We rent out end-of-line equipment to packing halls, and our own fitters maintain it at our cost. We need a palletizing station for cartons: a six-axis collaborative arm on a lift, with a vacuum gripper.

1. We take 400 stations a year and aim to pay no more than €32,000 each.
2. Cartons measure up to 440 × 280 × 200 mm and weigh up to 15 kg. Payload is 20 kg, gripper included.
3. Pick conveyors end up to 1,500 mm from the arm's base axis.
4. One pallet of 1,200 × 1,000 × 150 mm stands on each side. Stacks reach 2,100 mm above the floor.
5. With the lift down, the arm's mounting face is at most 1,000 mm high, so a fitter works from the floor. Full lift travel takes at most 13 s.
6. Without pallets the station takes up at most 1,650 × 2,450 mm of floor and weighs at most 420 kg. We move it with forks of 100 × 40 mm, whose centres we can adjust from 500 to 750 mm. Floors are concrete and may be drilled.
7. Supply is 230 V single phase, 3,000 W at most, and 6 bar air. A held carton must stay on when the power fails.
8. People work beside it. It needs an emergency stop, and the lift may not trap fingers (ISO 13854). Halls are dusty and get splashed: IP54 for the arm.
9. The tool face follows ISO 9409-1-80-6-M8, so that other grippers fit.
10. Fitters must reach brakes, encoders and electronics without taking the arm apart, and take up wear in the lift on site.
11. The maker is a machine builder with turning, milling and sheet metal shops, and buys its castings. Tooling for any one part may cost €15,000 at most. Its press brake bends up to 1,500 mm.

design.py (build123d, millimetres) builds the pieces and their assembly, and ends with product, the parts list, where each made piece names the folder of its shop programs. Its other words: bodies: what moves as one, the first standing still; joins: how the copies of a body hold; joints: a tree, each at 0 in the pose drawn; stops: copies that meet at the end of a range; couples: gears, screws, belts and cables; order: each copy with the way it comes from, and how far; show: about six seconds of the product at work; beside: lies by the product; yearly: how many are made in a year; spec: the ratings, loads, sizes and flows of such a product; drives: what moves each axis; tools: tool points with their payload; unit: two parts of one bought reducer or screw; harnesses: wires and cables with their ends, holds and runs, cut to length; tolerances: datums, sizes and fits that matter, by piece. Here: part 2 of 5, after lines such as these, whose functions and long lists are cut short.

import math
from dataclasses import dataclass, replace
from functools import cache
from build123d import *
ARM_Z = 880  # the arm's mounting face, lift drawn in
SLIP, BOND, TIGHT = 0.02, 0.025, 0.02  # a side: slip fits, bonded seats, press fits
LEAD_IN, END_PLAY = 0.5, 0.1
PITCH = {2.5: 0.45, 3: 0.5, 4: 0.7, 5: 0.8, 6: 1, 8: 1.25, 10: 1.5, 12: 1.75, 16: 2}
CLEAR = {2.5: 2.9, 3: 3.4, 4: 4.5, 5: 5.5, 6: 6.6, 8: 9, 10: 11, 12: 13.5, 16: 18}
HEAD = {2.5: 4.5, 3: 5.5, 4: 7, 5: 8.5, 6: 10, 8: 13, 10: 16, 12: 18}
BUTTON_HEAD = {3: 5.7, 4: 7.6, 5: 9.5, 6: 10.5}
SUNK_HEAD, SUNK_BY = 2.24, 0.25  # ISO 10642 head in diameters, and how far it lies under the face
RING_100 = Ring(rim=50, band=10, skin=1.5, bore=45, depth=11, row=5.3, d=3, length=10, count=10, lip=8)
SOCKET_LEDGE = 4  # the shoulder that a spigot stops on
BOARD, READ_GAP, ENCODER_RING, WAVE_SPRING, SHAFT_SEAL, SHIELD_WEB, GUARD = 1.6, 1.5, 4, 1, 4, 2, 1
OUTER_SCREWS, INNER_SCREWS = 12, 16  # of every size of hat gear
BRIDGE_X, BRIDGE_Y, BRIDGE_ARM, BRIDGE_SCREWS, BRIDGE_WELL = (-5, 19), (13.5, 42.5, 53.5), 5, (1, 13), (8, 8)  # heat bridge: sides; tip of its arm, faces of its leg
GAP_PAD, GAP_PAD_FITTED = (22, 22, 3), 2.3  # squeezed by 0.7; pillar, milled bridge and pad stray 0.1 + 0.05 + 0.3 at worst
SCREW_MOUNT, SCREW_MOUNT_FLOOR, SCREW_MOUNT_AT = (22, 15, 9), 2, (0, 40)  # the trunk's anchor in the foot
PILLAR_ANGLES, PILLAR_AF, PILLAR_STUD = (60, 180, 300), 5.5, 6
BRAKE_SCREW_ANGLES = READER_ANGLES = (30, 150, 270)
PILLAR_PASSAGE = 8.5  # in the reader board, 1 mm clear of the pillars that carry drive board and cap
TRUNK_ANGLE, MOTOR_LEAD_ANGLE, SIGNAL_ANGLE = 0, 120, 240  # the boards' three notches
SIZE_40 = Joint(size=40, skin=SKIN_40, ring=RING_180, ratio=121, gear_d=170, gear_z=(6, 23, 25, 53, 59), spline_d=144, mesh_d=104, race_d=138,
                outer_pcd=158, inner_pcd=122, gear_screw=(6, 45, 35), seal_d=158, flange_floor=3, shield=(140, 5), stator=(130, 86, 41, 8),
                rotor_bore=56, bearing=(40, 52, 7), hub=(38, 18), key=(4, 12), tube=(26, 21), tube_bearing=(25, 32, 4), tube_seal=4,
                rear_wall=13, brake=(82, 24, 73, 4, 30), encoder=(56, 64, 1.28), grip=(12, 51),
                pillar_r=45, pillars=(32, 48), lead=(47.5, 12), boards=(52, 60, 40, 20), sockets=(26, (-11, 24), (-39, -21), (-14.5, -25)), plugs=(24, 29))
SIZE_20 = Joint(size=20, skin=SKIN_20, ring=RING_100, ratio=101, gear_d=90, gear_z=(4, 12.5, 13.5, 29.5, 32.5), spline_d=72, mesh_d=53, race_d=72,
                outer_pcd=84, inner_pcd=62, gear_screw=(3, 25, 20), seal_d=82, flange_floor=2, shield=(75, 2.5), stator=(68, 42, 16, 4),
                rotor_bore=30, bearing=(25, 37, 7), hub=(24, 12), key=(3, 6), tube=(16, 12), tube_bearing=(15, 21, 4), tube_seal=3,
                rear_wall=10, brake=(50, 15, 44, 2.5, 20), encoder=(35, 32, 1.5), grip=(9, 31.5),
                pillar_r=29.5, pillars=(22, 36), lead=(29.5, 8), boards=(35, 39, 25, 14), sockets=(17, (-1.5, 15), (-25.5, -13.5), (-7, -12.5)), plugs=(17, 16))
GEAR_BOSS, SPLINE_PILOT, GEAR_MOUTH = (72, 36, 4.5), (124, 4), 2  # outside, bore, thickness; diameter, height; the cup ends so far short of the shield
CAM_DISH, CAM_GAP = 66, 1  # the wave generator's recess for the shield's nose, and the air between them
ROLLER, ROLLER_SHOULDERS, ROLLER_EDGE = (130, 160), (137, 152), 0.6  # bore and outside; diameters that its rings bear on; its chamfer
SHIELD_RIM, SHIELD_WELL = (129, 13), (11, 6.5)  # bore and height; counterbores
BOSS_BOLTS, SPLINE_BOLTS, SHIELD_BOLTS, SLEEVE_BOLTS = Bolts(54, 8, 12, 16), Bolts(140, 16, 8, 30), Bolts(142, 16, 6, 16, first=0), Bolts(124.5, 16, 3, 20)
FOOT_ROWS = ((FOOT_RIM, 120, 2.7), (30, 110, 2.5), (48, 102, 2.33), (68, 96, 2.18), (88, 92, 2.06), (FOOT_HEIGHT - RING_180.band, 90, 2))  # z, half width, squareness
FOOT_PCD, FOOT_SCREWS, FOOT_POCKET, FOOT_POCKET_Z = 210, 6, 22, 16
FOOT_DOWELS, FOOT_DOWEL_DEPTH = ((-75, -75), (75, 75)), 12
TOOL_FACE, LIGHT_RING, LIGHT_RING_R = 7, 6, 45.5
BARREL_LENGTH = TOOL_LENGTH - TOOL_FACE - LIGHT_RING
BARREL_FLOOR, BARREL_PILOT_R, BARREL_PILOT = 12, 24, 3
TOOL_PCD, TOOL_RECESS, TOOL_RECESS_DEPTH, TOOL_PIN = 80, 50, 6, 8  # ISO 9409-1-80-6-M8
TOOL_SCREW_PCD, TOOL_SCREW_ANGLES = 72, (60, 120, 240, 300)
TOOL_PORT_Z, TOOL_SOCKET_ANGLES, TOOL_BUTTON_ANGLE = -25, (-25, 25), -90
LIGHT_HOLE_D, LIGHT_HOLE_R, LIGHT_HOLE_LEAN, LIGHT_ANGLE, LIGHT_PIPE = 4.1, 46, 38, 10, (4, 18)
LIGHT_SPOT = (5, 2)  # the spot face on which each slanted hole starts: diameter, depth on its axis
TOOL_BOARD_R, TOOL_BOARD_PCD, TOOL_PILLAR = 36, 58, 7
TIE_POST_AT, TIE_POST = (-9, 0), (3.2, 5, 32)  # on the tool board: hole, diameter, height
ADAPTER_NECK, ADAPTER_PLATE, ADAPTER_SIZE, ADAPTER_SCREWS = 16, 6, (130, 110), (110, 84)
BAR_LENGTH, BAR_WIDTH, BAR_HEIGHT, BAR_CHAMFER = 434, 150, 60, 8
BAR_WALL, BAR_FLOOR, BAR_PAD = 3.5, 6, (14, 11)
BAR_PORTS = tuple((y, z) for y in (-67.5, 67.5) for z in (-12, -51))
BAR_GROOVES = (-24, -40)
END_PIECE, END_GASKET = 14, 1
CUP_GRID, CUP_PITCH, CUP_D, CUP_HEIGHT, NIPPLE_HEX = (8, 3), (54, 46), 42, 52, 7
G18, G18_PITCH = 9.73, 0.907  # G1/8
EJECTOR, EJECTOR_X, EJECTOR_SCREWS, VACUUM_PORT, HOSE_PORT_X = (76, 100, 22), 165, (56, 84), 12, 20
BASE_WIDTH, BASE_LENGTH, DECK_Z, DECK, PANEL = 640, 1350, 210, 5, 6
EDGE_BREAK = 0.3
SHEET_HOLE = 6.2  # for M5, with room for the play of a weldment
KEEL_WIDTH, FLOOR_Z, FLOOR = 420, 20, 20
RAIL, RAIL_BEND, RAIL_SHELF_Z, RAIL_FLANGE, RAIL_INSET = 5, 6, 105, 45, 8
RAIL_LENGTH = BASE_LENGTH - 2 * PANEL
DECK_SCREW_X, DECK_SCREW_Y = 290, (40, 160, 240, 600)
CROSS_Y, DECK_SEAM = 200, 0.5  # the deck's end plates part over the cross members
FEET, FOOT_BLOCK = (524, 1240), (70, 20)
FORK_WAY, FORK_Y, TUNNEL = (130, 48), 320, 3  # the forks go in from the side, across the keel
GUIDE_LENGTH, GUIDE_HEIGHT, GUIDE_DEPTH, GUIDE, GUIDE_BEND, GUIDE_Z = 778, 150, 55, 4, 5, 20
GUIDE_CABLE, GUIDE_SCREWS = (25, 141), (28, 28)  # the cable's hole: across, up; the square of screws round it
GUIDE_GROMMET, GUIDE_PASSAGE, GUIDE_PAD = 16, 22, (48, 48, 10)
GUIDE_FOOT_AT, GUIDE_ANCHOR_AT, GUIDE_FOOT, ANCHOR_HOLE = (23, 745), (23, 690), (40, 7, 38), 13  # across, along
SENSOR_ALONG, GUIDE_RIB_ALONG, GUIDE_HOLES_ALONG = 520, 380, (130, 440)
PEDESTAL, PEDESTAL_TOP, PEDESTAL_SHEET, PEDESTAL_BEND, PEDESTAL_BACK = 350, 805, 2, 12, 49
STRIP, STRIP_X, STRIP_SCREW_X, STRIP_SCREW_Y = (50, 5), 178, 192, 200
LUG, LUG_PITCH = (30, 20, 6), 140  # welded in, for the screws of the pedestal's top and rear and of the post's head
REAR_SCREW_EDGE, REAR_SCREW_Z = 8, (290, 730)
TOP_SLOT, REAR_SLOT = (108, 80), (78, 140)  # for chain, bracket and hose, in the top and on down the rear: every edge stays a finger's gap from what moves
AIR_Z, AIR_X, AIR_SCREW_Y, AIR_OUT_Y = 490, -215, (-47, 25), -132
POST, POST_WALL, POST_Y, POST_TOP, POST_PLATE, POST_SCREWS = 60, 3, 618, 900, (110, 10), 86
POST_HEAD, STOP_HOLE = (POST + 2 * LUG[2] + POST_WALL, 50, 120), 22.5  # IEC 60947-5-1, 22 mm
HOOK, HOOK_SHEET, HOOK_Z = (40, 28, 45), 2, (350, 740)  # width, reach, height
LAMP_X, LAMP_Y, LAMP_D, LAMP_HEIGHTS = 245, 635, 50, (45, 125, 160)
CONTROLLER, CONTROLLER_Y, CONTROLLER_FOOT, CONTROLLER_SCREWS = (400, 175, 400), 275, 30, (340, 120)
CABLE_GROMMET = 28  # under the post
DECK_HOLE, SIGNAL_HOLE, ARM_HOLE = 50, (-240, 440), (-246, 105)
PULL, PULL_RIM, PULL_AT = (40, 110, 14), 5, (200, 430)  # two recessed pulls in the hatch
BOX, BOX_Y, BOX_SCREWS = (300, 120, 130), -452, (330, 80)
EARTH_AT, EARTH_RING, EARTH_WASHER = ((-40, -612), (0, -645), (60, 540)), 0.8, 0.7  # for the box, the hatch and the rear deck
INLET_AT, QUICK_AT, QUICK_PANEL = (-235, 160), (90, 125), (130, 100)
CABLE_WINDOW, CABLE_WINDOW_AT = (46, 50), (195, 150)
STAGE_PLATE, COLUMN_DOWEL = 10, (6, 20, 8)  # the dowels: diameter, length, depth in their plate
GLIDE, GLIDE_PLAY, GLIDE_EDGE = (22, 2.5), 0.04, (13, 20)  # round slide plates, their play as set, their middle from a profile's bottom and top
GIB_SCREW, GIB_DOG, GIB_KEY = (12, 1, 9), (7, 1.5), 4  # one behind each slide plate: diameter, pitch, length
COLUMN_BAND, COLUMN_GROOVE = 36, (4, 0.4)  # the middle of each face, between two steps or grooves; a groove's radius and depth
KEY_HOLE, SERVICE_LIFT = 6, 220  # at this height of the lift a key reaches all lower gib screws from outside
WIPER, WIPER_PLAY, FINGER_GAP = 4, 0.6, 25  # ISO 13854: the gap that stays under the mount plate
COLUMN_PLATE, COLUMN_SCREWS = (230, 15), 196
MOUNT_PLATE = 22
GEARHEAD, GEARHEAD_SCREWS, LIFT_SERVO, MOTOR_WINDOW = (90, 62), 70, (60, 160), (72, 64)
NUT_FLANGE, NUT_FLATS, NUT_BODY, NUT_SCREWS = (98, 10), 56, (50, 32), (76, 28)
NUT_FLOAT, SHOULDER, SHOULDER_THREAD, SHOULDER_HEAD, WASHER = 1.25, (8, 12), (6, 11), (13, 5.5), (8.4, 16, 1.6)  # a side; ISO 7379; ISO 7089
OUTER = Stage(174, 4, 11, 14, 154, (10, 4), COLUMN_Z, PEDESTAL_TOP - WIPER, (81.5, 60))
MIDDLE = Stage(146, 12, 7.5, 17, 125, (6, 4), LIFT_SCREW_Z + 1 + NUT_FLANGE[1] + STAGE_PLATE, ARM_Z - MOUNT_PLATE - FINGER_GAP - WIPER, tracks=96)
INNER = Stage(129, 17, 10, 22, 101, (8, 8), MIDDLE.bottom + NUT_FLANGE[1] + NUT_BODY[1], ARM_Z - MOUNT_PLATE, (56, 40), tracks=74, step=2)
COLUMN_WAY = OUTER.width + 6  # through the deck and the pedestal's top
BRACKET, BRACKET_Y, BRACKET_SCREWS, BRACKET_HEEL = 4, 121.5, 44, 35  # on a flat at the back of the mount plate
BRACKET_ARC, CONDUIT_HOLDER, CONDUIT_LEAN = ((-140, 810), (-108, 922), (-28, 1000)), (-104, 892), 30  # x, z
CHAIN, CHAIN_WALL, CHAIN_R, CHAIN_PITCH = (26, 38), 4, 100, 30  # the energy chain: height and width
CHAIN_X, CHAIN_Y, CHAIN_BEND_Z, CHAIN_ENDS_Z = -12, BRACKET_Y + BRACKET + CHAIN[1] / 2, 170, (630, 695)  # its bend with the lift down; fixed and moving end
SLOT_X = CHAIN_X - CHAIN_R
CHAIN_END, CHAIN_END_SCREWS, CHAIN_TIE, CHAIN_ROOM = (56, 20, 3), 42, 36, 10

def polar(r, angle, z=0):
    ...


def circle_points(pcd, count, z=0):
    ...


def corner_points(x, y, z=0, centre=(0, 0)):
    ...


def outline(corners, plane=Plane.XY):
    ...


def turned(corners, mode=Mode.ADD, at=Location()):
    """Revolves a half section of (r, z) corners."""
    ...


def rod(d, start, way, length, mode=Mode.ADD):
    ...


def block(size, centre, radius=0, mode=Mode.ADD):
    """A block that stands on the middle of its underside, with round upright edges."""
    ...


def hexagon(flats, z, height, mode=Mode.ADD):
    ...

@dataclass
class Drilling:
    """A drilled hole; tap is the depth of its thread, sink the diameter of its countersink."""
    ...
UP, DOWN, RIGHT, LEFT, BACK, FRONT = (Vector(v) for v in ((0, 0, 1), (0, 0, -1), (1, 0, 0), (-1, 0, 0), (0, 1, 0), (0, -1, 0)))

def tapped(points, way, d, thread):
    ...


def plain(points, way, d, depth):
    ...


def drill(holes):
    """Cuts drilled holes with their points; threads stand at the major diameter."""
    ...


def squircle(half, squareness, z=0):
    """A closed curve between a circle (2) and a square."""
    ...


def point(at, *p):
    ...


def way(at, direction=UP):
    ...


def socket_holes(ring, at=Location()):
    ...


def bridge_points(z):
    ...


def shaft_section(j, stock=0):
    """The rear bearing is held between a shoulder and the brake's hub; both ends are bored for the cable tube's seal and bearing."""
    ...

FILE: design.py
def key_places(j):
    """The floors of the two keyways, z outward and x along the shaft."""
    return [Pos(j.hub[0] / 2 - 0.6 * j.key[0], 0, z + j.hub[1] - 1 - j.key[1] / 2) * Rot(0, 90, 0) for z in (j.cam_z, j.back_z)]


def make_motor_shaft(j):
    with BuildPart() as shaft:
        turned(shaft_section(j))
        with BuildSketch(*key_places(j)):
            SlotOverall(j.key[1], j.key[0])
        extrude(amount=j.key[0], mode=Mode.SUBTRACT)
    return shaft.part


def shield_section(j):
    """The front bearing floats in it, against a wave spring."""
    seat, rim, front, back = j.bearing[1] / 2, j.shield[0] / 2 - SLIP, j.gear_z[4] + (0 if j.cup else END_PLAY), j.gear_z[4] + j.shield[1]
    nose, floor = j.web_z - SHAFT_SEAL, j.web_z + SHIELD_WEB
    behind = [(rim, j.seat_z, LEAD_IN), (SHIELD_RIM[0] / 2, j.seat_z, 0.3), (SHIELD_RIM[0] / 2, back)] if j.cup else [(rim, back, LEAD_IN)]
    return [(seat - 3, j.web_z), (seat - TIGHT, j.web_z), (seat - TIGHT, nose, LEAD_IN), (seat + 4, nose, LEAD_IN), (seat + 4, front), (rim, front, 0.3), *behind,
            (seat, back, LEAD_IN), (seat, floor), (seat - 3, floor)]


def shield_holes(j):
    """A cup gear's rigid spline is screwed to the shield's rim; between its screws lie those that hold the rim to the housing."""
    face, height = j.gear_z[4], SHIELD_RIM[1]
    return [*tapped(SPLINE_BOLTS.points(face), UP, SPLINE_BOLTS.d, height + 2 * PITCH[SPLINE_BOLTS.d]), *plain(SHIELD_BOLTS.points(face), UP, CLEAR[SHIELD_BOLTS.d], height + 1)]


def make_bearing_shield(j):
    with BuildPart() as shield:
        turned(shield_section(j))
        if j.cup:
            for p in SHIELD_BOLTS.points(j.gear_z[4]):
                rod(SHIELD_WELL[0], p, UP, SHIELD_WELL[1], Mode.SUBTRACT)
            drill(shield_holes(j))
    return shield.part


BRIDGE_HEIGHT = SIZE_40.drive_z - SIZE_40.back_z - GAP_PAD_FITTED


def bridge_section(stock=0):
    (tip, inner, outer), under = BRIDGE_Y, BRIDGE_HEIGHT - BRIDGE_ARM
    with BuildSketch() as section:
        add(outline([(inner, -stock), (outer, -stock), (outer, BRIDGE_HEIGHT + stock), (tip, BRIDGE_HEIGHT + stock), (tip, under), (inner, under, 3)]))
        fillet([v for v in section.vertices() if stock or 0 < v.Y < under + 1], 0.5)
    return section.sketch


def bridge_holes():
    return plain(bridge_points(BRIDGE_HEIGHT - BRIDGE_WELL[1]), DOWN, CLEAR[4], BRIDGE_HEIGHT - BRIDGE_WELL[1] + 1)


def make_heat_bridge():
    """Leads up to 13 W from the switches of a large drive through a gap pad into the casting: 2.7 K/W, with paste under its sole."""
    with BuildPart() as bridge:
        extrude(Plane.YZ.offset(BRIDGE_X[0]) * bridge_section(), BRIDGE_X[1] - BRIDGE_X[0], dir=RIGHT)
        drill(bridge_holes())
        for p in bridge_points(BRIDGE_HEIGHT):
            rod(BRIDGE_WELL[0], p, DOWN, BRIDGE_WELL[1], Mode.SUBTRACT)
    return bridge.part


PEG_HOLE, PEGS = 3, ((-3.25, -10.85), (-3.25, 10.85))  # Mega-Fit 76829


def joint_board(j, radius, openings, notches, screws, pegs=()):
    with BuildPart() as board:
        with BuildSketch():
            Circle(radius)
            add(openings, mode=Mode.SUBTRACT)
            for angle in notches:
                with Locations(Rot(0, 0, angle) * Pos(j.boards[2] + radius / 2, 0)):
                    RectangleRounded(radius, j.boards[3], 3, mode=Mode.SUBTRACT)
            with PolarLocations(j.pillar_r, 3, screws[0]):
                Circle(1.6, mode=Mode.SUBTRACT)
            for peg in pegs:
                with Locations(Vector(j.sockets[1]) + peg):
                    Circle(PEG_HOLE / 2, mode=Mode.SUBTRACT)
        extrude(amount=BOARD)
    return board.part


def make_reader_board(j):
    """It stands on pillars of its own, so no push on the cap or pull on a wire moves its read heads."""
    with BuildSketch() as openings:
        Circle(j.tube_bearing[0] / 2 + 1.5)
        with PolarLocations(j.boards[0], 3, PILLAR_ANGLES[0]):
            SlotCenterToCenter(2 * (j.boards[0] - j.pillar_r), PILLAR_PASSAGE)
        if j is not SIZE_20:  # the heat bridge's leg passes here
            with Locations((0, BRIDGE_Y[1] - 0.6)):
                Rectangle(2 * j.boards[0], j.boards[0], align=(Align.CENTER, Align.MIN))
    return joint_board(j, j.boards[0], openings.sketch, (TRUNK_ANGLE, MOTOR_LEAD_ANGLE), READER_ANGLES)


def make_drive_board(j):
    """The trunk is gripped in two flatted holes: on the axis, and toward the branch."""
    openings = [flatted(middle_hole(j)), Pos(j.grip[1], 0) * flatted(j.grip[0])]
    return joint_board(j, j.boards[1], openings, (MOTOR_LEAD_ANGLE, SIGNAL_ANGLE), PILLAR_ANGLES, () if j is SIZE_20 else PEGS)


def middle_hole(j):
    """From J3 onward the wrist's thinner trunk runs along the axis."""
    return (j if j is SIZE_40 else SIZE_20).grip[0]


# ================================================================ tool end and gripper; z = 0 is the upper face of barrel, light ring, flange, adapter and bar
def tool_barrel_section():
    ring, floor = RING_100, BARREL_FLOOR - BARREL_LENGTH
    ledge = ring.bore - SOCKET_LEDGE
    return [(BARREL_PILOT_R, -BARREL_LENGTH, LEAD_IN), (ring.rim, -BARREL_LENGTH, 0.3), (ring.rim, -ring.band), (ring.rim - ring.skin, -ring.band), (ring.rim - ring.skin, 0),
            (ring.bore, 0, LEAD_IN), (ring.bore, -ring.depth), (ledge, -ring.depth), (ledge, floor), (BARREL_PILOT_R, floor)]


def tool_port(angle):
    """Where a socket or button is screwed into the tool barrel, with thread sealant; z outward."""
    return Rot(0, 0, angle) * Pos(RING_100.rim, 0, TOOL_PORT_Z) * Rot(0, 90, 0)


LIGHT_WAYS = [Rot(0, 0, 90 * k + LIGHT_ANGLE) * Pos(LIGHT_HOLE_R, 0, -BARREL_LENGTH) * Rot(0, -LIGHT_HOLE_LEAN, 0) for k in range(4)]  # from the light ring to the tool board's LEDs


def tool_barrel_holes():
    ports = [tool_port(a) for a in (*TOOL_SOCKET_ANGLES, TOOL_BUTTON_ANGLE)]
    return [*(Drilling(p.position, way(p, DOWN), 12, 15, 12, pitch=1) for p in ports),
            *tapped([polar(TOOL_SCREW_PCD / 2, a, -BARREL_LENGTH) for a in TOOL_SCREW_ANGLES], UP, 5, BARREL_FLOOR + 2),
            *tapped([polar(TOOL_BOARD_PCD / 2, 90 * k, -BARREL_LENGTH) for k in range(4)], UP, 3, BARREL_FLOOR + 1),
            *(Drilling(point(p, 0, 0, LIGHT_SPOT[1]), way(p), LIGHT_HOLE_D, 16) for p in LIGHT_WAYS)]


def make_tool_barrel():
    with BuildPart() as barrel_:
        turned(tool_barrel_section())
        for at in LIGHT_WAYS:
            rod(LIGHT_SPOT[0], point(at, 0, 0, LIGHT_SPOT[1]), way(at, DOWN), sum(LIGHT_SPOT), Mode.SUBTRACT)
        drill([*socket_holes(RING_100), *tool_barrel_holes()])
    return barrel_.part


LIGHT_RING_SECTION = [(LIGHT_RING_R, -LIGHT_RING, LEAD_IN), (RING_100.rim, -LIGHT_RING), (RING_100.rim, -END_PLAY), (LIGHT_RING_R, -END_PLAY)]


def make_light_ring():
    with BuildPart() as ring:
        turned(LIGHT_RING_SECTION)
    return ring.part


FLANGE_FACE = -LIGHT_RING - TOOL_FACE
TOOL_FLANGE_SECTION = [(0, FLANGE_FACE + TOOL_RECESS_DEPTH), (TOOL_RECESS / 2, FLANGE_FACE + TOOL_RECESS_DEPTH), (TOOL_RECESS / 2, FLANGE_FACE, LEAD_IN), (RING_100.rim, FLANGE_FACE, LEAD_IN),
                       (RING_100.rim, -LIGHT_RING), (LIGHT_RING_R - 0.1, -LIGHT_RING), (LIGHT_RING_R - 0.1, 0, 0.3), (BARREL_PILOT_R - SLIP, 0), (BARREL_PILOT_R - SLIP, BARREL_PILOT, LEAD_IN), (0, BARREL_PILOT)]
TOOL_WELL = (10, 6)  # counterbores of the flange's screws


def tool_flange_holes():
    return [*tapped(circle_points(TOOL_PCD, 6, FLANGE_FACE), UP, 8, 3 - FLANGE_FACE),
            Drilling(polar(TOOL_PCD / 2, 0, FLANGE_FACE), UP, TOOL_PIN, 8, reamed=True),
            *plain([polar(TOOL_SCREW_PCD / 2, a, FLANGE_FACE) for a in TOOL_SCREW_ANGLES], UP, CLEAR[5], 1 - FLANGE_FACE)]


def make_tool_flange():
    """ISO 9409-1-80-6-M8."""
    with BuildPart() as flange:
        turned(TOOL_FLANGE_SECTION)
        drill(tool_flange_holes())
        for angle in TOOL_SCREW_ANGLES:
            rod(TOOL_WELL[0], polar(TOOL_SCREW_PCD / 2, angle, FLANGE_FACE), UP, TOOL_WELL[1], Mode.SUBTRACT)
    return flange.part


def make_tool_board():
    with BuildPart() as board:
        with BuildSketch():
            Circle(TOOL_BOARD_R)
            with PolarLocations(TOOL_BOARD_PCD / 2, 4):
                Circle(1.6, mode=Mode.SUBTRACT)
            with Locations(TIE_POST_AT):
                Circle(TIE_POST[0] / 2, mode=Mode.SUBTRACT)
        extrude(amount=BOARD)
    return board.part


ADAPTER_HEIGHT, ADAPTER_SPIGOT, ADAPTER_PLAY, ADAPTER_WELL, ADAPTER_BORE, ADAPTER_CORNER = ADAPTER_NECK + ADAPTER_PLATE, 4, 0.04, (15, 13), 36, 8


def adapter_holes():
    return [*plain(circle_points(TOOL_PCD, 6), DOWN, CLEAR[8], ADAPTER_HEIGHT + 1), Drilling(polar(TOOL_PCD / 2, 0), DOWN, TOOL_PIN, 11, reamed=True),
            *plain(corner_points(*ADAPTER_SCREWS, -ADAPTER_NECK), DOWN, CLEAR[6], ADAPTER_PLATE + 1)]


def make_gripper_adapter():
    """Mates with ISO 9409-1-80-6-M8."""
    with BuildPart() as adapter:
        block((*ADAPTER_SIZE, ADAPTER_PLATE), (0, 0, -ADAPTER_HEIGHT), ADAPTER_CORNER)
        spigot = TOOL_RECESS / 2 - ADAPTER_PLAY
        turned([(0, -ADAPTER_NECK), (RING_100.rim, -ADAPTER_NECK), (RING_100.rim, 0), (spigot, 0), (spigot, ADAPTER_SPIGOT, LEAD_IN), (0, ADAPTER_SPIGOT)])
        rod(ADAPTER_BORE, (0, 0, ADAPTER_SPIGOT), DOWN, ADAPTER_HEIGHT + ADAPTER_SPIGOT, Mode.SUBTRACT)
        drill(adapter_holes())
        for p in circle_points(TOOL_PCD, 6, -ADAPTER_HEIGHT):
            rod(ADAPTER_WELL[0], p, UP, ADAPTER_WELL[1], Mode.SUBTRACT)
    return adapter.part


def bar_outline(grow=0):
    half = BAR_WIDTH / 2 + grow
    return [(-half, -BAR_HEIGHT - grow, 2), (half, -BAR_HEIGHT - grow, 2), (half, grow, BAR_CHAMFER), (-half, grow, BAR_CHAMFER)]


def bar_section():
    """One vacuum chamber, with screw ports in its corners, two pads under its roof and two grooves on each side."""
    with BuildSketch() as chamber:
        add(outline(bar_outline(-BAR_WALL)))
        with Locations((0, -BAR_HEIGHT)):
            Rectangle(BAR_WIDTH, 2 * BAR_FLOOR, mode=Mode.SUBTRACT)
        with Locations([(y + math.copysign(3, y), z + math.copysign(3, z + BAR_HEIGHT / 2)) for y, z in BAR_PORTS]):
            Rectangle(16, 16, mode=Mode.SUBTRACT)
        with GridLocations(ADAPTER_SCREWS[1], 0, 2, 1):
            Rectangle(BAR_PAD[0], 2 * (BAR_PAD[1] + 6), mode=Mode.SUBTRACT)
        fillet(chamber.vertices(), 1.5)
    with BuildSketch() as section:
        add(outline(bar_outline()))
        add(chamber.sketch, mode=Mode.SUBTRACT)
        with Locations([(y * BAR_WIDTH / 2, z) for y in (-1, 1) for z in BAR_GROOVES]):
            Rectangle(2, 4, mode=Mode.SUBTRACT)
    return section.sketch


def cup_points():
    return [p.position + DOWN * BAR_HEIGHT for p in GridLocations(*CUP_PITCH, *CUP_GRID).local_locations]


def bar_holes():
    ends = [h for side in (-1, 1) for h in tapped([(side * BAR_LENGTH / 2, y, z) for y, z in BAR_PORTS], LEFT * side, 5, 13)]
    return [*(Drilling(p, UP, G18, BAR_FLOOR + 5, BAR_FLOOR + 2, pitch=G18_PITCH) for p in cup_points()), *ends,
            *tapped([*corner_points(*ADAPTER_SCREWS), *corner_points(*EJECTOR_SCREWS, 0, (EJECTOR_X, 0))], DOWN, 6, BAR_PAD[1] + 0.5),
            *plain([(EJECTOR_X, 0, 0)], DOWN, VACUUM_PORT, BAR_WALL + 1)]


def make_gripper_bar():
    with BuildPart() as bar:
        extrude(Plane.YZ * bar_section(), BAR_LENGTH / 2, both=True)
        drill(bar_holes())
    return bar.part


END_WELL = (10, 5)


def end_plate(thickness, grow):
    with BuildPart() as plate:
        extrude(outline(bar_outline(grow)), thickness, dir=UP)
        drill(plain(BAR_PORTS, UP, CLEAR[5], thickness))
    return plate.part


def make_gripper_end():
    with BuildPart() as end:
        add(end_plate(END_PIECE, 1))
        for y, z in BAR_PORTS:
            rod(END_WELL[0], (y, z, END_PIECE), DOWN, END_WELL[1], Mode.SUBTRACT)
    return end.part


def make_gripper_gasket():
    return end_plate(END_GASKET, 0)


# ================================================================ lift column
def octagon(width, corner):
    return [(p.X, p.Y, corner) for p in corner_points(width, width)]


NEXT_IN, NEXT_OUT, QUARTERS = {OUTER: MIDDLE, MIDDLE: INNER}, {MIDDLE: OUTER, INNER: MIDDLE}, [Rot(0, 0, 90 * k) for k in range(4)]


def column_outside(stage, grow=0):
    width = stage.width + 2 * grow
    with BuildSketch() as outside:
        add(outline(octagon(width - 2 * stage.step, stage.corner - 2 * stage.step)))
        for angle in (0, 90) if stage.step else ():
            Rectangle(width, COLUMN_BAND + 2 * grow, angle)
    return outside.sketch


def column_hollow(stage):
    with BuildSketch() as hollow:
        add(outline(octagon(stage.width - 2 * stage.wall, stage.inner_corner)))
        fillet(hollow.vertices(), 0.45)
    return hollow.sketch


def column_section(stage):
    with BuildSketch() as section:
        add(column_outside(stage))
        fillet(section.vertices(), 0.45)
        add(column_hollow(stage), mode=Mode.SUBTRACT)
        if stage is MIDDLE:
            radius, depth = COLUMN_GROOVE
            with PolarLocations(stage.width / 2 + radius - depth, 4), GridLocations(0, COLUMN_BAND, 1, 2):
                Circle(radius, mode=Mode.SUBTRACT)
    return section.sketch


def track_places(stage, x, z, facing):
    """Eight places on the lines of a stage's tracks, so far from the axis."""
    return [turn * Plane((x, side * stage.tracks / 2, z), BACK, facing).location for turn in QUARTERS for side in (-1, 1)]


def upper_glides(stage):
    """The backs of eight slide plates in a profile's top; the next stage runs on their faces."""
    runner = NEXT_IN.get(stage)
    return track_places(runner, runner.width / 2 - runner.step + GLIDE_PLAY + GLIDE[1], stage.top - GLIDE_EDGE[1], RIGHT) if runner else []


def lower_glides(stage):
    guide = NEXT_OUT.get(stage)
    return track_places(stage, guide.width / 2 - guide.wall - GLIDE_PLAY - GLIDE[1], stage.bottom + GLIDE_EDGE[0], LEFT) if guide else []


def gib_place(glide):
    return glide * Pos(0, 0, GIB_SCREW[2] - GIB_DOG[1])


def dowel_points(stage, z):
    return [point(turn, *stage.dowel, z) for turn in QUARTERS if stage.dowel]


def dowel_holes(stage, z, into, depth):
    """Reamed through the end plate into its profile while the two are screwed together; they are marked, and stay a pair."""
    return [Drilling(p, into, COLUMN_DOWEL[0], depth, reamed=True) for p in dowel_points(stage, z)]


def wall_holes(stage, runner, z, d, pitch=0):
    """A row of eight holes through a profile's wall and the corner behind it, on the tracks of the stage runner."""
    through = stage.wall - stage.step + max(0, (runner.tracks + d - stage.width) / 2 + stage.wall + stage.inner_corner) + 2
    return [Drilling(at.position, way(at), d, through + 3 * pitch, through * bool(pitch), pitch=pitch) for at in track_places(runner, stage.width / 2 - stage.step, z, LEFT)]


def key_holes(stage):
    rise = {OUTER: 0, MIDDLE: SERVICE_LIFT / 2, INNER: SERVICE_LIFT}
    return [h for runner in rise if rise[runner] > rise[stage] for h in wall_holes(stage, runner, runner.bottom + GLIDE_EDGE[0] + rise[runner] - rise[stage], KEY_HOLE)]


def column_holes(stage):
    low, high = stage.screws
    return [*tapped(corner_points(stage.port, stage.port, stage.bottom), UP, low, 3 * low), *tapped(corner_points(stage.port, stage.port, stage.top), DOWN, high, 3 * high),
            *dowel_holes(stage, *((stage.bottom, UP) if stage is OUTER else (stage.top, DOWN)), COLUMN_DOWEL[1] - COLUMN_DOWEL[2] + 2),
            *(wall_holes(stage, stage, stage.bottom + GLIDE_EDGE[0], *GIB_SCREW[:2]) if stage in NEXT_OUT else ()),
            *(wall_holes(stage, NEXT_IN[stage], stage.top - GLIDE_EDGE[1], *GIB_SCREW[:2]) if stage in NEXT_IN else ()), *key_holes(stage)]


def motor_window():
    with BuildSketch() as window:
        RectangleRounded(MOTOR_WINDOW[0], 2 * MOTOR_WINDOW[1], 7)
    return window.sketch


def make_column(stage):
    with BuildPart() as column:
        extrude(Pos(0, 0, stage.bottom) * column_section(stage), stage.top - stage.bottom, dir=UP)
        if stage is OUTER:
            extrude(Plane((0, -stage.width / 2, stage.bottom), RIGHT, BACK) * motor_window(), stage.wall, mode=Mode.SUBTRACT)
        drill(column_holes(stage))
    return column.part


def gib_section():
    (d, _, length), (dog, nose) = GIB_SCREW, GIB_DOG
    return [(0, -length), (dog / 2, -length, 0.3), (dog / 2, nose - length), (d / 2, nose - length, 0.7), (d / 2, 0, 0.7), (0, 0)]


def make_gib_screw():
    """Its hexagon goes right through, so a key turns it from either end; a nylon patch on its thread keeps the setting."""
    with BuildPart() as piece:
        turned(gib_section())
        hexagon(GIB_KEY + 0.1, 0, -GIB_SCREW[2], Mode.SUBTRACT)
    return piece.part


def plate(face, thickness, holes=(), deburred=False):
    with BuildPart() as flat:
        extrude(face, thickness, dir=UP)
        if deburred:
            chamfer([e for e in flat.edges().filter_by(Plane.XY) if not e.is_closed], EDGE_BREAK)
        if holes:
            drill(holes)
    return flat.part


def countersunk(points, into, d, thickness):
    return [Drilling(p, into, CLEAR[d], thickness + 1, sink=SUNK_HEAD * d + 2 * SUNK_BY) for p in points]


def port_holes(stage, thickness, d):
    return plain(corner_points(stage.port, stage.port, thickness), DOWN, d, thickness + 1)


def wiper_holes(stage):
    return countersunk(corner_points(stage.port, stage.port, WIPER), DOWN, stage.screws[1], WIPER)


def make_wiper(stage):
    """Closes the gap over the slide plates."""
    with BuildSketch() as frame:
        add(outline(octagon(stage.width, stage.corner)))
        add(column_outside(NEXT_IN[stage], WIPER_PLAY), mode=Mode.SUBTRACT)
    return plate(frame.sketch, WIPER, wiper_holes(stage))


def stage_plate_holes(stage):
    return [*port_holes(stage, STAGE_PLATE, CLEAR[stage.screws[0]]), *plain(corner_points(*NUT_SCREWS, STAGE_PLATE), DOWN, SHOULDER[0] + 2 * NUT_FLOAT, STAGE_PLATE + 1)]

def make_stage_plate(stage):
    """It goes onto its nut from the side, so the telescopic screw stays whole; a key reaches the inner plate's screws through the middle one.
    It lies greased on the nut's flange, and shoulder screws let the nut float under it: the gearhead alone centres the screw."""
    with BuildSketch() as plan:
        add(outline(octagon(stage.width, stage.corner)))
        SlotCenterPoint((0, stage.width / 2), (0, 0), NUT_BODY[0] + 2 * NUT_FLOAT + 0.5, mode=Mode.SUBTRACT)
        if stage is MIDDLE:
            with GridLocations(INNER.port, INNER.port, 2, 2):
                Circle(HEAD[INNER.screws[0]] / 2 + 0.5, mode=Mode.SUBTRACT)
    return plate(plan.sketch, STAGE_PLATE, stage_plate_holes(stage))


def column_plate_holes():
    t = COLUMN_PLATE[1]
    return [*countersunk(corner_points(OUTER.port, OUTER.port), UP, OUTER.screws[0], t), *countersunk(corner_points(GEARHEAD_SCREWS, GEARHEAD_SCREWS), UP, 6, t),
            *plain(corner_points(COLUMN_SCREWS, COLUMN_SCREWS), UP, CLEAR[10], t + 1), *dowel_holes(OUTER, 0, UP, t + 2)]


def make_column_plate():
    with BuildPart() as foot:
        block((COLUMN_PLATE[0], *COLUMN_PLATE), (0, 0, 0), 10)
        drill(column_plate_holes())
    return foot.part


MOUNT_WELL = (15, 9)


def mount_plate_holes():
    return [*port_holes(INNER, MOUNT_PLATE, CLEAR[INNER.screws[1]]), *tapped([polar(FOOT_PCD / 2, 60 * k, MOUNT_PLATE) for k in range(FOOT_SCREWS)], DOWN, 10, MOUNT_PLATE + 3),
            *(Drilling(Vector(x, y, MOUNT_PLATE), DOWN, 8, 11, reamed=True) for x, y in FOOT_DOWELS), *dowel_holes(INNER, MOUNT_PLATE, DOWN, MOUNT_PLATE + 2),
            *tapped([(side * BRACKET_SCREWS / 2, BRACKET_Y, MOUNT_PLATE / 2) for side in (-1, 1)], FRONT, 6, 15), *tapped([(*SCREW_MOUNT_AT, MOUNT_PLATE)], DOWN, 4, 10)]


def make_mount_plate():
    with BuildPart() as mount:
        extrude(Face(squircle(FOOT_ROWS[0][1] + 3, FOOT_ROWS[0][2])), MOUNT_PLATE, dir=UP)
        split(bisect_by=Plane.XZ.offset(-BRACKET_Y))
        drill(mount_plate_holes())
        for p in corner_points(INNER.port, INNER.port, MOUNT_PLATE):
            rod(MOUNT_WELL[0], p, DOWN, MOUNT_WELL[1], Mode.SUBTRACT)
    return mount.part


CHAIN_ENDS = [Vector(CHAIN_X + side * CHAIN_R, z) for side, z in zip((1, -1), CHAIN_ENDS_Z)]
BRACKET_SCREW_POINTS = [Vector(side * BRACKET_SCREWS / 2, ARM_Z - MOUNT_PLATE / 2) for side in (-1, 1)]


def chain_end_holes(number):
    return tapped([CHAIN_ENDS[number] + (side * CHAIN_END_SCREWS / 2, CHAIN_END[1] / 2) for side in (-1, 1)], UP, 5, BRACKET + 2)


def chain_bracket_holes():
    return [*chain_end_holes(1), *tapped([CONDUIT_HOLDER], UP, 4, BRACKET + 2)]


def make_chain_bracket():
    """It rides on the mount plate with the chain's moving end, anchors the conduit, and fends it off the foot."""
    (x, low, _), under, top = CHAIN_ENDS[1], ARM_Z - MOUNT_PLATE, BRACKET_ARC[2]
    left, right = x - CHAIN_END[0] / 2, x + CHAIN_END[0] / 2
    with BuildSketch() as side:
        with BuildLine():
            ThreePointArc(*BRACKET_ARC)
            FilletPolyline(top, (top[0], ARM_Z), (BRACKET_HEEL, ARM_Z), (BRACKET_HEEL, under), (right, under), (right, low), (left, low), BRACKET_ARC[0], radius=3)
        make_face()
        with Locations(BRACKET_SCREW_POINTS):
            Circle(CLEAR[6] / 2, mode=Mode.SUBTRACT)
    return plate(side.sketch, BRACKET, chain_bracket_holes(), deburred=True)


def make_chain_stay():
    """A gusset, welded to the pedestal's right wall, for the chain's fixed end."""
    (x, low, _), (across, height, _), wall = CHAIN_ENDS[0], CHAIN_END, PEDESTAL / 2 - PEDESTAL_SHEET
    corners = [(x - across / 2, low), (wall, low), (wall, low + 4 * height), (wall - 10, low + 4 * height), (x + across / 2, low + height), (x - across / 2, low + height)]
    return plate(outline(corners), BRACKET, chain_end_holes(0))


# ================================================================ base, pedestal and post
@dataclass
class Folded:
    """A sheet folded along z: its middle line, thickness, inside radius, length, cut holes, drilled holes, notches (z, width, height) in its first edge,
    and slots (x, y, width, depth) in the upper end of a leg that lies along x."""
    line: list
    sheet: float
    bend: float
    length: float
    cut: tuple = ()
    drilled: tuple = ()
    notches: tuple = ()
    slots: tuple = ()


def folded(f, deburred=False):
    with BuildPart() as piece:
        with BuildSketch():
            with BuildLine():
                FilletPolyline(*f.line, radius=f.bend + f.sheet / 2)
            trace(line_width=f.sheet)
        extrude(amount=f.length, dir=UP)
        if f.cut or f.drilled:
            drill([*f.cut, *f.drilled])
        for z, width, height in f.notches:
            block((f.sheet, 2 * height, width), (*f.line[0], z - width / 2), mode=Mode.SUBTRACT)
        for x, y, width, depth in f.slots:
            block((width, f.sheet, depth), (x, y, f.length - depth), mode=Mode.SUBTRACT)
        if deburred:
            cut_faces = piece.faces().filter_by(GeomType.PLANE).filter_by(lambda face: 2 * face.area < f.sheet * face.outer_wire().length)
            chamfer([e for e in cut_faces.edges() if e.length > f.sheet + EDGE_BREAK], EDGE_BREAK)
    return piece.part


FRAME_TOP, FLOOR_TOP, KEEL_X, SIDE_X = DECK_Z - DECK, FLOOR_Z + FLOOR, KEEL_WIDTH / 2 - RAIL_INSET, BASE_WIDTH / 2


def from_both_ends(along):
    return along, RAIL_LENGTH - along


GUIDE_SCREW_POINTS = corner_points(*GUIDE_SCREWS, 0, GUIDE_CABLE)
SIDE_RAIL = Folded([(KEEL_X - RAIL / 2, FLOOR_TOP), (KEEL_X - RAIL / 2, RAIL_SHELF_Z + RAIL / 2), (SIDE_X - RAIL / 2, RAIL_SHELF_Z + RAIL / 2),
                    (SIDE_X - RAIL / 2, FRAME_TOP - RAIL / 2), (SIDE_X - RAIL_FLANGE, FRAME_TOP - RAIL / 2)], RAIL, RAIL_BEND, RAIL_LENGTH,
                   cut=plain([(FEET[0] / 2, RAIL_SHELF_Z, z) for z in from_both_ends((RAIL_LENGTH - FEET[1]) / 2)], BACK, CLEAR[16], RAIL)
                   + plain([(SIDE_X, GUIDE_CABLE[1], z) for z in from_both_ends(GUIDE_CABLE[0])], LEFT, GUIDE_PASSAGE, RAIL),
                   drilled=tapped([(DECK_SCREW_X, FRAME_TOP, z) for y in DECK_SCREW_Y for z in from_both_ends(RAIL_LENGTH / 2 - y)], FRONT, 5, RAIL + 2)
                   + plain([(SIDE_X, p.Y, z) for p in GUIDE_SCREW_POINTS for z in from_both_ends(p.X)], LEFT, CLEAR[8], RAIL + 1),
                   notches=[(z, *FORK_WAY) for z in from_both_ends(RAIL_LENGTH / 2 - FORK_Y)])
TUNNEL_X, TUNNEL_Z = (FORK_WAY[0] + TUNNEL) / 2, FORK_WAY[1] + TUNNEL / 2
FORK_TUNNEL = Folded([(TUNNEL_X, 0), (TUNNEL_X, TUNNEL_Z), (-TUNNEL_X, TUNNEL_Z), (-TUNNEL_X, 0)], TUNNEL, TUNNEL, 2 * (KEEL_X - RAIL))
PALLET_GUIDE = Folded([(0, (GUIDE - GUIDE_HEIGHT) / 2), (GUIDE_DEPTH - GUIDE / 2, (GUIDE - GUIDE_HEIGHT) / 2), (GUIDE_DEPTH - GUIDE / 2, (GUIDE_HEIGHT - GUIDE) / 2), (0, (GUIDE_HEIGHT - GUIDE) / 2)],
                      GUIDE, GUIDE_BEND, GUIDE_LENGTH, drilled=[Drilling(Vector(GUIDE_DEPTH, 0, SENSOR_ALONG), LEFT, 18, GUIDE + 5, GUIDE + 2, pitch=1)],
                      cut=[Drilling(Vector(across, side * GUIDE_HEIGHT / 2, along), FRONT * side, d, GUIDE) for (across, along), d in ((GUIDE_FOOT_AT, CLEAR[10]), (GUIDE_ANCHOR_AT, ANCHOR_HOLE)) for side in (-1, 1)]
                      + plain([(GUIDE_DEPTH, 0, along) for along in GUIDE_HOLES_ALONG], LEFT, CLEAR[8], GUIDE))
WALL_X, PEDESTAL_Z = (PEDESTAL - PEDESTAL_SHEET) / 2, DECK_Z + STRIP[1]
PEDESTAL_WALL, PEDESTAL_SEAM, AIR_SCREW_RISE = PEDESTAL_TOP - PEDESTAL_SHEET - PEDESTAL_Z, PEDESTAL / 2 - PEDESTAL_BACK, 42
PEDESTAL_FRONT = Folded([(-WALL_X, PEDESTAL_SEAM), (-WALL_X, -WALL_X), (WALL_X, -WALL_X), (WALL_X, PEDESTAL_SEAM)], PEDESTAL_SHEET, PEDESTAL_BEND, PEDESTAL_WALL,
                        cut=plain([(-PEDESTAL / 2, y, AIR_Z + AIR_SCREW_RISE - PEDESTAL_Z) for y in AIR_SCREW_Y], RIGHT, 8.7, PEDESTAL_SHEET)
                        + plain([(-PEDESTAL / 2, AIR_OUT_Y, AIR_Z - PEDESTAL_Z)], RIGHT, 20, PEDESTAL_SHEET))
PEDESTAL_REAR = Folded([(WALL_X, PEDESTAL_SEAM), (WALL_X, WALL_X), (-WALL_X, WALL_X), (-WALL_X, PEDESTAL_SEAM)], PEDESTAL_SHEET, PEDESTAL_BEND, PEDESTAL_WALL,
                       cut=[Drilling(Vector(side * PEDESTAL / 2, PEDESTAL_SEAM + REAR_SCREW_EDGE, z - PEDESTAL_Z), LEFT * side, SHEET_HOLE, PEDESTAL_SHEET) for side in (-1, 1) for z in REAR_SCREW_Z],
                       slots=[(SLOT_X, WALL_X, *REAR_SLOT)])
POST_CAP = Folded([(POST_HEAD[0] / 2, -POST_HEAD[1]), (POST_HEAD[0] / 2, POST_WALL / 2), (-POST_HEAD[0] / 2, POST_WALL / 2), (-POST_HEAD[0] / 2, -POST_HEAD[1])],
                  POST_WALL, POST_WALL, POST_HEAD[2], cut=plain([(0, POST_WALL, POST_HEAD[2] / 2)], FRONT, STOP_HOLE, POST_WALL)
                  + [Drilling(Vector(side * (POST_HEAD[0] + POST_WALL) / 2, -POST_HEAD[1] / 2, POST_HEAD[2] / 2), LEFT * side, SHEET_HOLE, POST_WALL) for side in (-1, 1)])
PENDANT_HOOK = Folded([(HOOK_SHEET / 2, -HOOK[2] / 2), (HOOK_SHEET / 2, 0), (HOOK[1], 0), (HOOK[1], HOOK[2] / 2)], HOOK_SHEET, HOOK_SHEET, HOOK[0])


def make_side_rail():
    return folded(SIDE_RAIL, deburred=True)


def make_fork_tunnel():
    return folded(FORK_TUNNEL)


def make_pallet_guide():
    return folded(PALLET_GUIDE, deburred=True)


def make_pedestal_front():
    return folded(PEDESTAL_FRONT, deburred=True)


def make_pedestal_rear():
    return folded(PEDESTAL_REAR, deburred=True)


def make_post_head():
    return folded(POST_CAP)


def make_post_head_end():
    return plate(outline(mirrored([((POST_HEAD[0] - POST_WALL) / 2, -POST_HEAD[1]), ((POST_HEAD[0] - POST_WALL) / 2, 0, POST_WALL)])), POST_WALL)


def make_pendant_hook():
    return folded(PENDANT_HOOK)


def floor_holes():
    return [*tapped(corner_points(COLUMN_SCREWS, COLUMN_SCREWS, FLOOR), DOWN, 10, FLOOR + 3), *tapped([*corner_points(*BOX_SCREWS, FLOOR, (0, BOX_Y)), *((*p, FLOOR) for p in EARTH_AT)], DOWN, 6, 13)]


def make_floor_plate():
    with BuildPart() as floor:
        block((KEEL_WIDTH, RAIL_LENGTH, FLOOR), (0, 0, 0))
        chamfer(floor.edges().filter_by(Plane.XY), EDGE_BREAK)
        drill(floor_holes())
    return floor.part


def mirrored(half):
    return half + [(-p[0], *p[1:]) for p in half[::-1]]


VENT, VENT_PITCH, VENT_COUNT, VENT_Z = (120, 7), 14, 8, 125


def end_panel(vents):
    """A spanner reaches the levelling feet through the notches at the lower corners, and their anchor lugs stand out of them."""
    with BuildSketch() as panel:
        add(outline(mirrored([(KEEL_WIDTH / 2, FLOOR_Z), (KEEL_WIDTH / 2, RAIL_SHELF_Z), (SIDE_X, RAIL_SHELF_Z, 2), (SIDE_X, FRAME_TOP)])))
        with Locations([(x, VENT_Z) for x in vents]), GridLocations(0, VENT_PITCH, 1, VENT_COUNT):
            SlotOverall(*VENT, mode=Mode.SUBTRACT)
    return panel.sketch


QUICK_SCREWS = (QUICK_PANEL[0] - 12, QUICK_PANEL[1] - 12)


def front_panel_holes():
    return [Drilling(Vector(*INLET_AT, PANEL), DOWN, 20, PANEL + 8, PANEL + 3, pitch=1.5), *tapped(corner_points(*QUICK_SCREWS, PANEL, QUICK_AT), DOWN, 5, PANEL + 2)]


def make_front_panel():
    with BuildSketch() as panel:
        add(end_panel([-100]))
        with Locations(QUICK_AT):
            RectangleRounded(QUICK_PANEL[0] - 26, QUICK_PANEL[1] - 26, 4, mode=Mode.SUBTRACT)
        with Locations(CABLE_WINDOW_AT):
            RectangleRounded(*CABLE_WINDOW, 4, mode=Mode.SUBTRACT)
    return plate(panel.sketch, PANEL, front_panel_holes(), deburred=True)


def make_rear_panel():
    return plate(end_panel([-120, 120]), PANEL, deburred=True)


CROSS_WINDOW, CROSS_PITCH, CROSS_SILL = (90, 120), 130, 50


def make_cross_member():
    shelf, side, ledge = RAIL_SHELF_Z + RAIL, SIDE_X - RAIL, SIDE_X - RAIL_FLANGE - 2
    with BuildSketch() as member:
        add(outline(mirrored([(KEEL_X - RAIL, FLOOR_TOP), (KEEL_X - RAIL, shelf + 0.3), (side, shelf + 0.3, 8), (side, FRAME_TOP - RAIL - 0.3, 8), (ledge, FRAME_TOP - RAIL - 0.3), (ledge, FRAME_TOP)])))
        with Locations((0, CROSS_SILL)), GridLocations(CROSS_PITCH, 0, 3, 1):
            RectangleRounded(*CROSS_WINDOW, 12, align=(Align.CENTER, Align.MIN), mode=Mode.SUBTRACT)
    return plate(member.sketch, PANEL)


def foot_block_holes():
    return tapped([(0, 0, 0)], UP, 16, FOOT_BLOCK[1] + 4)


def make_foot_block():
    with BuildPart() as pad:
        block((FOOT_BLOCK[0], *FOOT_BLOCK), (0, 0, 0))
        drill(foot_block_holes())
    return pad.part


def deck_plate(start, end, cut, drilled, chain_way=False, pulls=()):
    """The deck between two distances from the column; cut lists round holes (x, y, diameter)."""
    screws = [(side * DECK_SCREW_X, y, SHEET_HOLE) for side in (-1, 1) for y in DECK_SCREW_Y if start < y < end]
    with BuildSketch() as deck:
        with Locations((0, (start + end) / 2)):
            Rectangle(BASE_WIDTH, end - start - DECK_SEAM)
        if not start:
            RectangleRounded(COLUMN_WAY, COLUMN_WAY, 5, mode=Mode.SUBTRACT)
        if chain_way:
            with Locations((CHAIN_X, OUTER.width / 2)):
                RectangleRounded(2 * (CHAIN_R + CHAIN_ROOM) + CHAIN[0], CHAIN_Y + (CHAIN[1] - OUTER.width) / 2 + CHAIN_ROOM, 5, align=(Align.CENTER, Align.MIN), mode=Mode.SUBTRACT)
        for x, y, d in (*screws, *cut):
            with Locations((x, y)):
                Circle(d / 2, mode=Mode.SUBTRACT)
        for p in pulls:
            with Locations(p):
                RectangleRounded(*PULL[:2], 6, mode=Mode.SUBTRACT)
    return plate(deck.sketch, DECK, drilled, deburred=True)


def strip_holes():
    return tapped([(side * STRIP_SCREW_X, STRIP_SCREW_Y / 2, DECK) for side in (-1, 1)], DOWN, 5, DECK + 2)


def make_front_deck():
    return deck_plate(0, CROSS_Y, [], strip_holes())


def make_middle_deck():
    return deck_plate(0, CROSS_Y, [(*ARM_HOLE, DECK_HOLE)], strip_holes(), chain_way=True)


PULL_POINTS = [(side * PULL_AT[0], PULL_AT[1]) for side in (-1, 1)]


def make_deck_hatch():
    """Four screws free it; the electrical box with its fuses and plugs lies under it."""
    return deck_plate(CROSS_Y, BASE_LENGTH / 2, [], [], pulls=PULL_POINTS)


def rear_deck_holes():
    return [*tapped(corner_points(POST_SCREWS, POST_SCREWS, DECK, (0, POST_Y)), DOWN, 5, DECK + 2),
            *(Drilling(Vector(side * LAMP_X, LAMP_Y, DECK), DOWN, 20, DECK + 8, DECK + 3, pitch=1.5) for side in (-1, 1))]


def make_rear_deck():
    feet = [(p.X, p.Y, CLEAR[6]) for p in corner_points(*CONTROLLER_SCREWS, 0, (0, CONTROLLER_Y))]
    return deck_plate(CROSS_Y, BASE_LENGTH / 2, [(*SIGNAL_HOLE, DECK_HOLE), (0, POST_Y, CABLE_GROMMET), *feet], rear_deck_holes())


def guide_plate(holes):
    with BuildSketch() as end:
        with Locations((GUIDE_DEPTH / 2, GUIDE_Z + GUIDE_HEIGHT / 2)):
            RectangleRounded(GUIDE_DEPTH, GUIDE_HEIGHT, 2)
        for x, y, d in holes:
            with Locations((x, y)):
                Circle(d / 2, mode=Mode.SUBTRACT)
    return plate(end.sketch, PANEL)


def make_guide_root():
    return guide_plate([(*GUIDE_CABLE, GUIDE_GROMMET), *((p.X, p.Y, CLEAR[8]) for p in GUIDE_SCREW_POINTS)])


def make_guide_end():
    return guide_plate([])


def make_guide_rib():
    half, deep = GUIDE_HEIGHT / 2 - GUIDE - 0.2, GUIDE_DEPTH - GUIDE
    with BuildSketch() as rib:
        add(outline([(0, -half), (deep, -half, 6), (deep, half, 6), (0, half)]))
        with Locations((GUIDE_CABLE[0], 0)):
            Circle(GUIDE_GROMMET / 2, mode=Mode.SUBTRACT)
    return plate(rib.sketch, PANEL)


def guide_pad_holes():
    return tapped(corner_points(*GUIDE_SCREWS), UP, 8, GUIDE_PAD[2] + 3)


def make_guide_pad():
    """Welded inside the rail; it takes the guide's screws."""
    with BuildPart() as pad:
        block(GUIDE_PAD, (0, 0, 0), 3)
        rod(GUIDE_PASSAGE, (0, 0, 0), UP, GUIDE_PAD[2], Mode.SUBTRACT)
        drill(guide_pad_holes())
    return pad.part


def lug_holes():
    return tapped([(0, 0, 0)], UP, 5, LUG[2] + 2)


def make_lug():
    with BuildPart() as lug:
        block(LUG, (0, 0, 0))
        drill(lug_holes())
    return lug.part


TOP_SCREWS = (PEDESTAL - 2 * PEDESTAL_SHEET - LUG[1], LUG_PITCH)


def make_pedestal_top():
    with BuildSketch() as top:
        RectangleRounded(PEDESTAL, PEDESTAL, PEDESTAL_BEND + PEDESTAL_SHEET)
        RectangleRounded(COLUMN_WAY, COLUMN_WAY, 5, mode=Mode.SUBTRACT)
        with Locations((SLOT_X, PEDESTAL / 2)):
            RectangleRounded(TOP_SLOT[0], 2 * TOP_SLOT[1], 24, mode=Mode.SUBTRACT)
        with GridLocations(*TOP_SCREWS, 2, 2):
            Circle(SHEET_HOLE / 2, mode=Mode.SUBTRACT)
    return plate(top.sketch, PEDESTAL_SHEET, deburred=True)


def make_pedestal_strip():
    with BuildSketch() as strip:
        with Locations((STRIP_X, 0)):
            RectangleRounded(STRIP[0], PEDESTAL, 5)
        with Locations((STRIP_SCREW_X, 0)), GridLocations(0, STRIP_SCREW_Y, 1, 2):
            Circle(SHEET_HOLE / 2, mode=Mode.SUBTRACT)
    return plate(strip.sketch, STRIP[1], deburred=True)


POST_LENGTH, POST_CORNER = POST_TOP - DECK_Z - POST_PLATE[1], 6


def make_post():
    with BuildPart() as post:
        block((POST, POST, POST_LENGTH), (0, 0, 0), POST_CORNER)
        block((POST - 2 * POST_WALL, POST - 2 * POST_WALL, POST_LENGTH), (0, 0, 0), POST_CORNER - POST_WALL, Mode.SUBTRACT)
    return post.part


def post_plate_holes():
    return plain(corner_points(POST_SCREWS, POST_SCREWS), UP, CLEAR[5], POST_PLATE[1] + 1)


def make_post_plate():
    with BuildSketch() as foot:
        RectangleRounded(POST_PLATE[0], POST_PLATE[0], 6)
        Circle(POST / 3, mode=Mode.SUBTRACT)
    return plate(foot.sketch, POST_PLATE[1], post_plate_holes())


# ================================================================ bought parts, modelled simply to their sizes
def revolved(corners):
    with BuildPart() as piece:
        turned(corners)
    return piece.part


def ring_section(bore, outside, start, height):
    return [(bore / 2, start), (outside / 2, start), (outside / 2, start + height), (bore / 2, start + height)]


def screw(d, length, head, top):
    with BuildPart() as piece:
        turned([(0, -length), (d / 2, -length, d / 10), *head, (0, top)])
        hexagon(0.6 * d, top, -0.4 * d, Mode.SUBTRACT)
    return piece.part


def make_cap_screw(d, length):
    return screw(d, length, [(d / 2, 0), (HEAD[d] / 2, 0), (HEAD[d] / 2, d, d / 10)], d)


def make_sunk_screw(d, length):
    return screw(d, length, [(d / 2, (1 - SUNK_HEAD) * d / 2), (SUNK_HEAD * d / 2, 0)], 0)


def make_button_screw(d, length):
    r = BUTTON_HEAD[d] / 2
    return screw(d, length, [(d / 2, 0), (r, 0), (r, 0.08 * d), (0.9 * r, 0.22 * d), (0.45 * r, 0.55 * d)], 0.55 * d)


def make_set_screw(d, length):
    return screw(d, length, [(d / 2, 0)], 0)


def make_dowel(d, length):  # m6 in a reamed hole, drawn at its nominal size
    return revolved([(0, 0), (d / 2, 0, d / 10), (d / 2, length, d / 10), (0, length)])


def make_clinch_nut():
    return revolved([(3, -0.9), (4.35, -0.9), (4.35, 0), (5.5, 0), (5.5, 4), (3, 4)])


def make_slide_plate():
    """Its back is at z = 0, on the end of its gib screw; the screw's dog carries it along."""
    (d, thickness), bore = GLIDE, GIB_DOG[0] / 2 + 0.1
    return revolved([(bore, 0), (d / 2, 0), (d / 2, -thickness, LEAD_IN), (bore, -thickness)])


def make_shoulder_screw():
    (d, length), (size, reach), (head, height) = SHOULDER, SHOULDER_THREAD, SHOULDER_HEAD
    return screw(size, length + reach, [(size / 2, -length), (d / 2, -length), (d / 2, 0), (head / 2, 0), (head / 2, height, LEAD_IN)], height)


def make_washer():
    return revolved(ring_section(*WASHER[:2], 0, WASHER[2]))


def make_earth_lock_washer():
    return revolved(ring_section(6.4, 11, 0, EARTH_WASHER))


def pillar_thread(length):
    return min(length - 1, PILLAR_STUD + 2)


def make_pillar(length):
    with BuildPart() as pillar:
        hexagon(PILLAR_AF, 0, length)
        rod(3, (0, 0, 0), DOWN, PILLAR_STUD)
        rod(3, (0, 0, length), DOWN, pillar_thread(length), Mode.SUBTRACT)
    return pillar.part


def make_key(j):  # tight in a P9 keyway, drawn at its nominal size
    with BuildPart() as key:
        with BuildSketch():
            SlotOverall(j.key[1], j.key[0])
        extrude(amount=j.key[0])
    return key.part


def keyway(j):
    block((j.key[0], j.key[0], j.skin.length), (j.hub[0] / 2, 0, 0), mode=Mode.SUBTRACT)


def keyed(j, corners):
    with BuildPart() as hub:
        turned(corners)
        keyway(j)
    return hub.part


def screw_ring(count, corners, pcd, d, start, depth):
    with BuildPart() as ring:
        turned(corners)
        with BuildSketch(Plane.XY.offset(start)), Locations(circle_points(pcd, count)):
            Circle(d / 2)
        extrude(amount=depth, mode=Mode.SUBTRACT)
    return ring.part


def race(j, play):
    """The crossed rollers are drawn as a ridge of the inner ring."""
    middle, half, r = (j.gear_z[2] + j.gear_z[3]) / 2, j.size / 10, j.race_d / 2 + play
    return [(r, middle - half), (r + half, middle), (r, middle + half)]


def make_rigid_spline(j):
    z, bore, r = j.gear_z, j.mesh_d / 2, j.spline_d / 2
    return screw_ring(INNER_SCREWS, [(bore, z[0]), (r, z[0], LEAD_IN), (r, z[1]), (bore, z[1])], j.inner_pcd, CLEAR[j.gear_screw[0]], z[0], z[1])


def make_roller_inner_ring(j):
    z, bore, d = j.gear_z, j.mesh_d / 2 + 1, j.gear_screw[0]
    return screw_ring(INNER_SCREWS, [(bore, z[1]), (j.race_d / 2, z[1]), *race(j, 0), (j.race_d / 2, z[3] - 1), (bore, z[3] - 1)], j.inner_pcd, d, z[1], 2.5 * d)


def make_roller_outer_ring(j):
    z, r = j.gear_z, j.race_d / 2 + 0.04
    return screw_ring(OUTER_SCREWS, [(r, z[2]), *race(j, 0.04), (r, z[3]), (j.gear_d / 2, z[3]), (j.gear_d / 2, z[2])], j.outer_pcd, CLEAR[j.gear_screw[0]], z[2], z[3])


def make_flexspline(j):
    z, cup, brim, mouth = j.gear_z, j.mesh_d / 2 - 0.1, j.shield[0] / 2 - 2.5, j.cam_z - 0.5
    return screw_ring(OUTER_SCREWS, [(cup - 1, mouth), (cup, mouth), (cup, z[4] - 2), (brim, z[4] - 2), (brim, z[3]), (j.gear_d / 2, z[3]), (j.gear_d / 2, z[4], 1), (brim, z[4]), (brim, z[4] - 1), (cup - 1, z[4] - 1)],
                      j.outer_pcd, CLEAR[j.gear_screw[0]], z[3], z[4])


def make_wave_generator(j):
    cam, hub, end = j.mesh_d / 2 - 1.15, j.hub[0] / 2, j.cam_z + j.hub[1]
    return keyed(j, [(hub, j.cam_z), (cam, j.cam_z), (cam, j.gear_z[1] + 2), (hub + 5, j.gear_z[1] + 2), (hub + 5, end), (hub, end, LEAD_IN)])


def make_cup_rigid_spline(j):
    (_, face, *_, back), bore, r, pilot = j.gear_z, j.mesh_d / 2, j.spline_d / 2 - SLIP, SPLINE_PILOT[0] / 2
    corners = [(bore + LEAD_IN, face - SPLINE_PILOT[1]), (pilot, face - SPLINE_PILOT[1]), (pilot, face), (r, face, LEAD_IN), (r, back, LEAD_IN), (bore, back), (bore, face)]
    return screw_ring(SPLINE_BOLTS.count, corners, SPLINE_BOLTS.pcd, CLEAR[SPLINE_BOLTS.d], face, back - face)


def make_cup_flexspline(j):
    (boss, bore, thickness), face, r, mouth = GEAR_BOSS, j.gear_z[0], j.mesh_d / 2 - 0.1, j.gear_z[4] - GEAR_MOUTH
    floor = face + thickness
    corners = [(bore / 2, face, 0.3), (boss / 2, face), (boss / 2, floor - 1), (r, floor - 1, LEAD_IN), (r, mouth), (r - 1, mouth), (r - 1, floor), (bore / 2, floor)]
    return screw_ring(BOSS_BOLTS.count, corners, BOSS_BOLTS.pcd, CLEAR[BOSS_BOLTS.d], face, thickness)


def make_cup_wave_generator(j):
    cam, hub, dish, end, face, mouth = j.mesh_d / 2 - 1.15, j.hub[0] / 2, CAM_DISH / 2, j.cam_z + j.hub[1], j.gear_z[1], j.gear_z[4] - GEAR_MOUTH
    return keyed(j, [(hub, j.cam_z), (hub + 5, j.cam_z), (hub + 5, face), (cam, face, LEAD_IN), (cam, mouth), (dish, mouth), (dish, end), (hub, end, LEAD_IN)])


def make_slim_roller_ring(j, d, play=0):
    face, back, r = *j.gear_z[2:4], j.race_d / 2 + play
    return revolved([(d / 2, face, ROLLER_EDGE), (r, face), *race(j, play), (r, back), (d / 2, back, ROLLER_EDGE)])


def make_stator(j):
    (start, end), r, bore, turns = j.stack_z, j.stator[0] / 2, j.stator[1] / 2, j.stator[3]
    return revolved([(bore, start), (bore + 1, start), (bore + 1, start - turns, 1), (r - 2, start - turns, 1), (r - 2, start), (r, start), (r, end, LEAD_IN),
                     (r - 2, end), (r - 2, end + turns, 1), (bore + 1, end + turns, 1), (bore + 1, end), (bore, end)])


def make_rotor(j):
    (start, end), r, bore = j.stack_z, j.stator[1] / 2 - 0.6, j.rotor_bore / 2
    return revolved([(bore, start, LEAD_IN), (r, start), (r, end), (bore, end)])


def ball_race(size, play):
    """The balls are drawn as a ridge of the inner ring."""
    bore, outside, width = size
    r, ball = (bore + 0.32 * (outside - bore)) / 2 + play, (outside - bore) / 12
    low, high = width / 2 - 1.5 * ball, width / 2 + 1.5 * ball
    return [(r, 0), (r, low), (r + 2.5 * ball, low, ball), (r + 2.5 * ball, high, ball), (r, high), (r, width)]


def make_bearing_inner_ring(size):
    return revolved([(size[0] / 2, 0, 0.3), *ball_race(size, 0), (size[0] / 2, size[2], 0.3)])


def make_bearing_outer_ring(size):
    return revolved([(size[1] / 2, 0, 0.3), *ball_race(size, 0.03), (size[1] / 2, size[2], 0.3)])
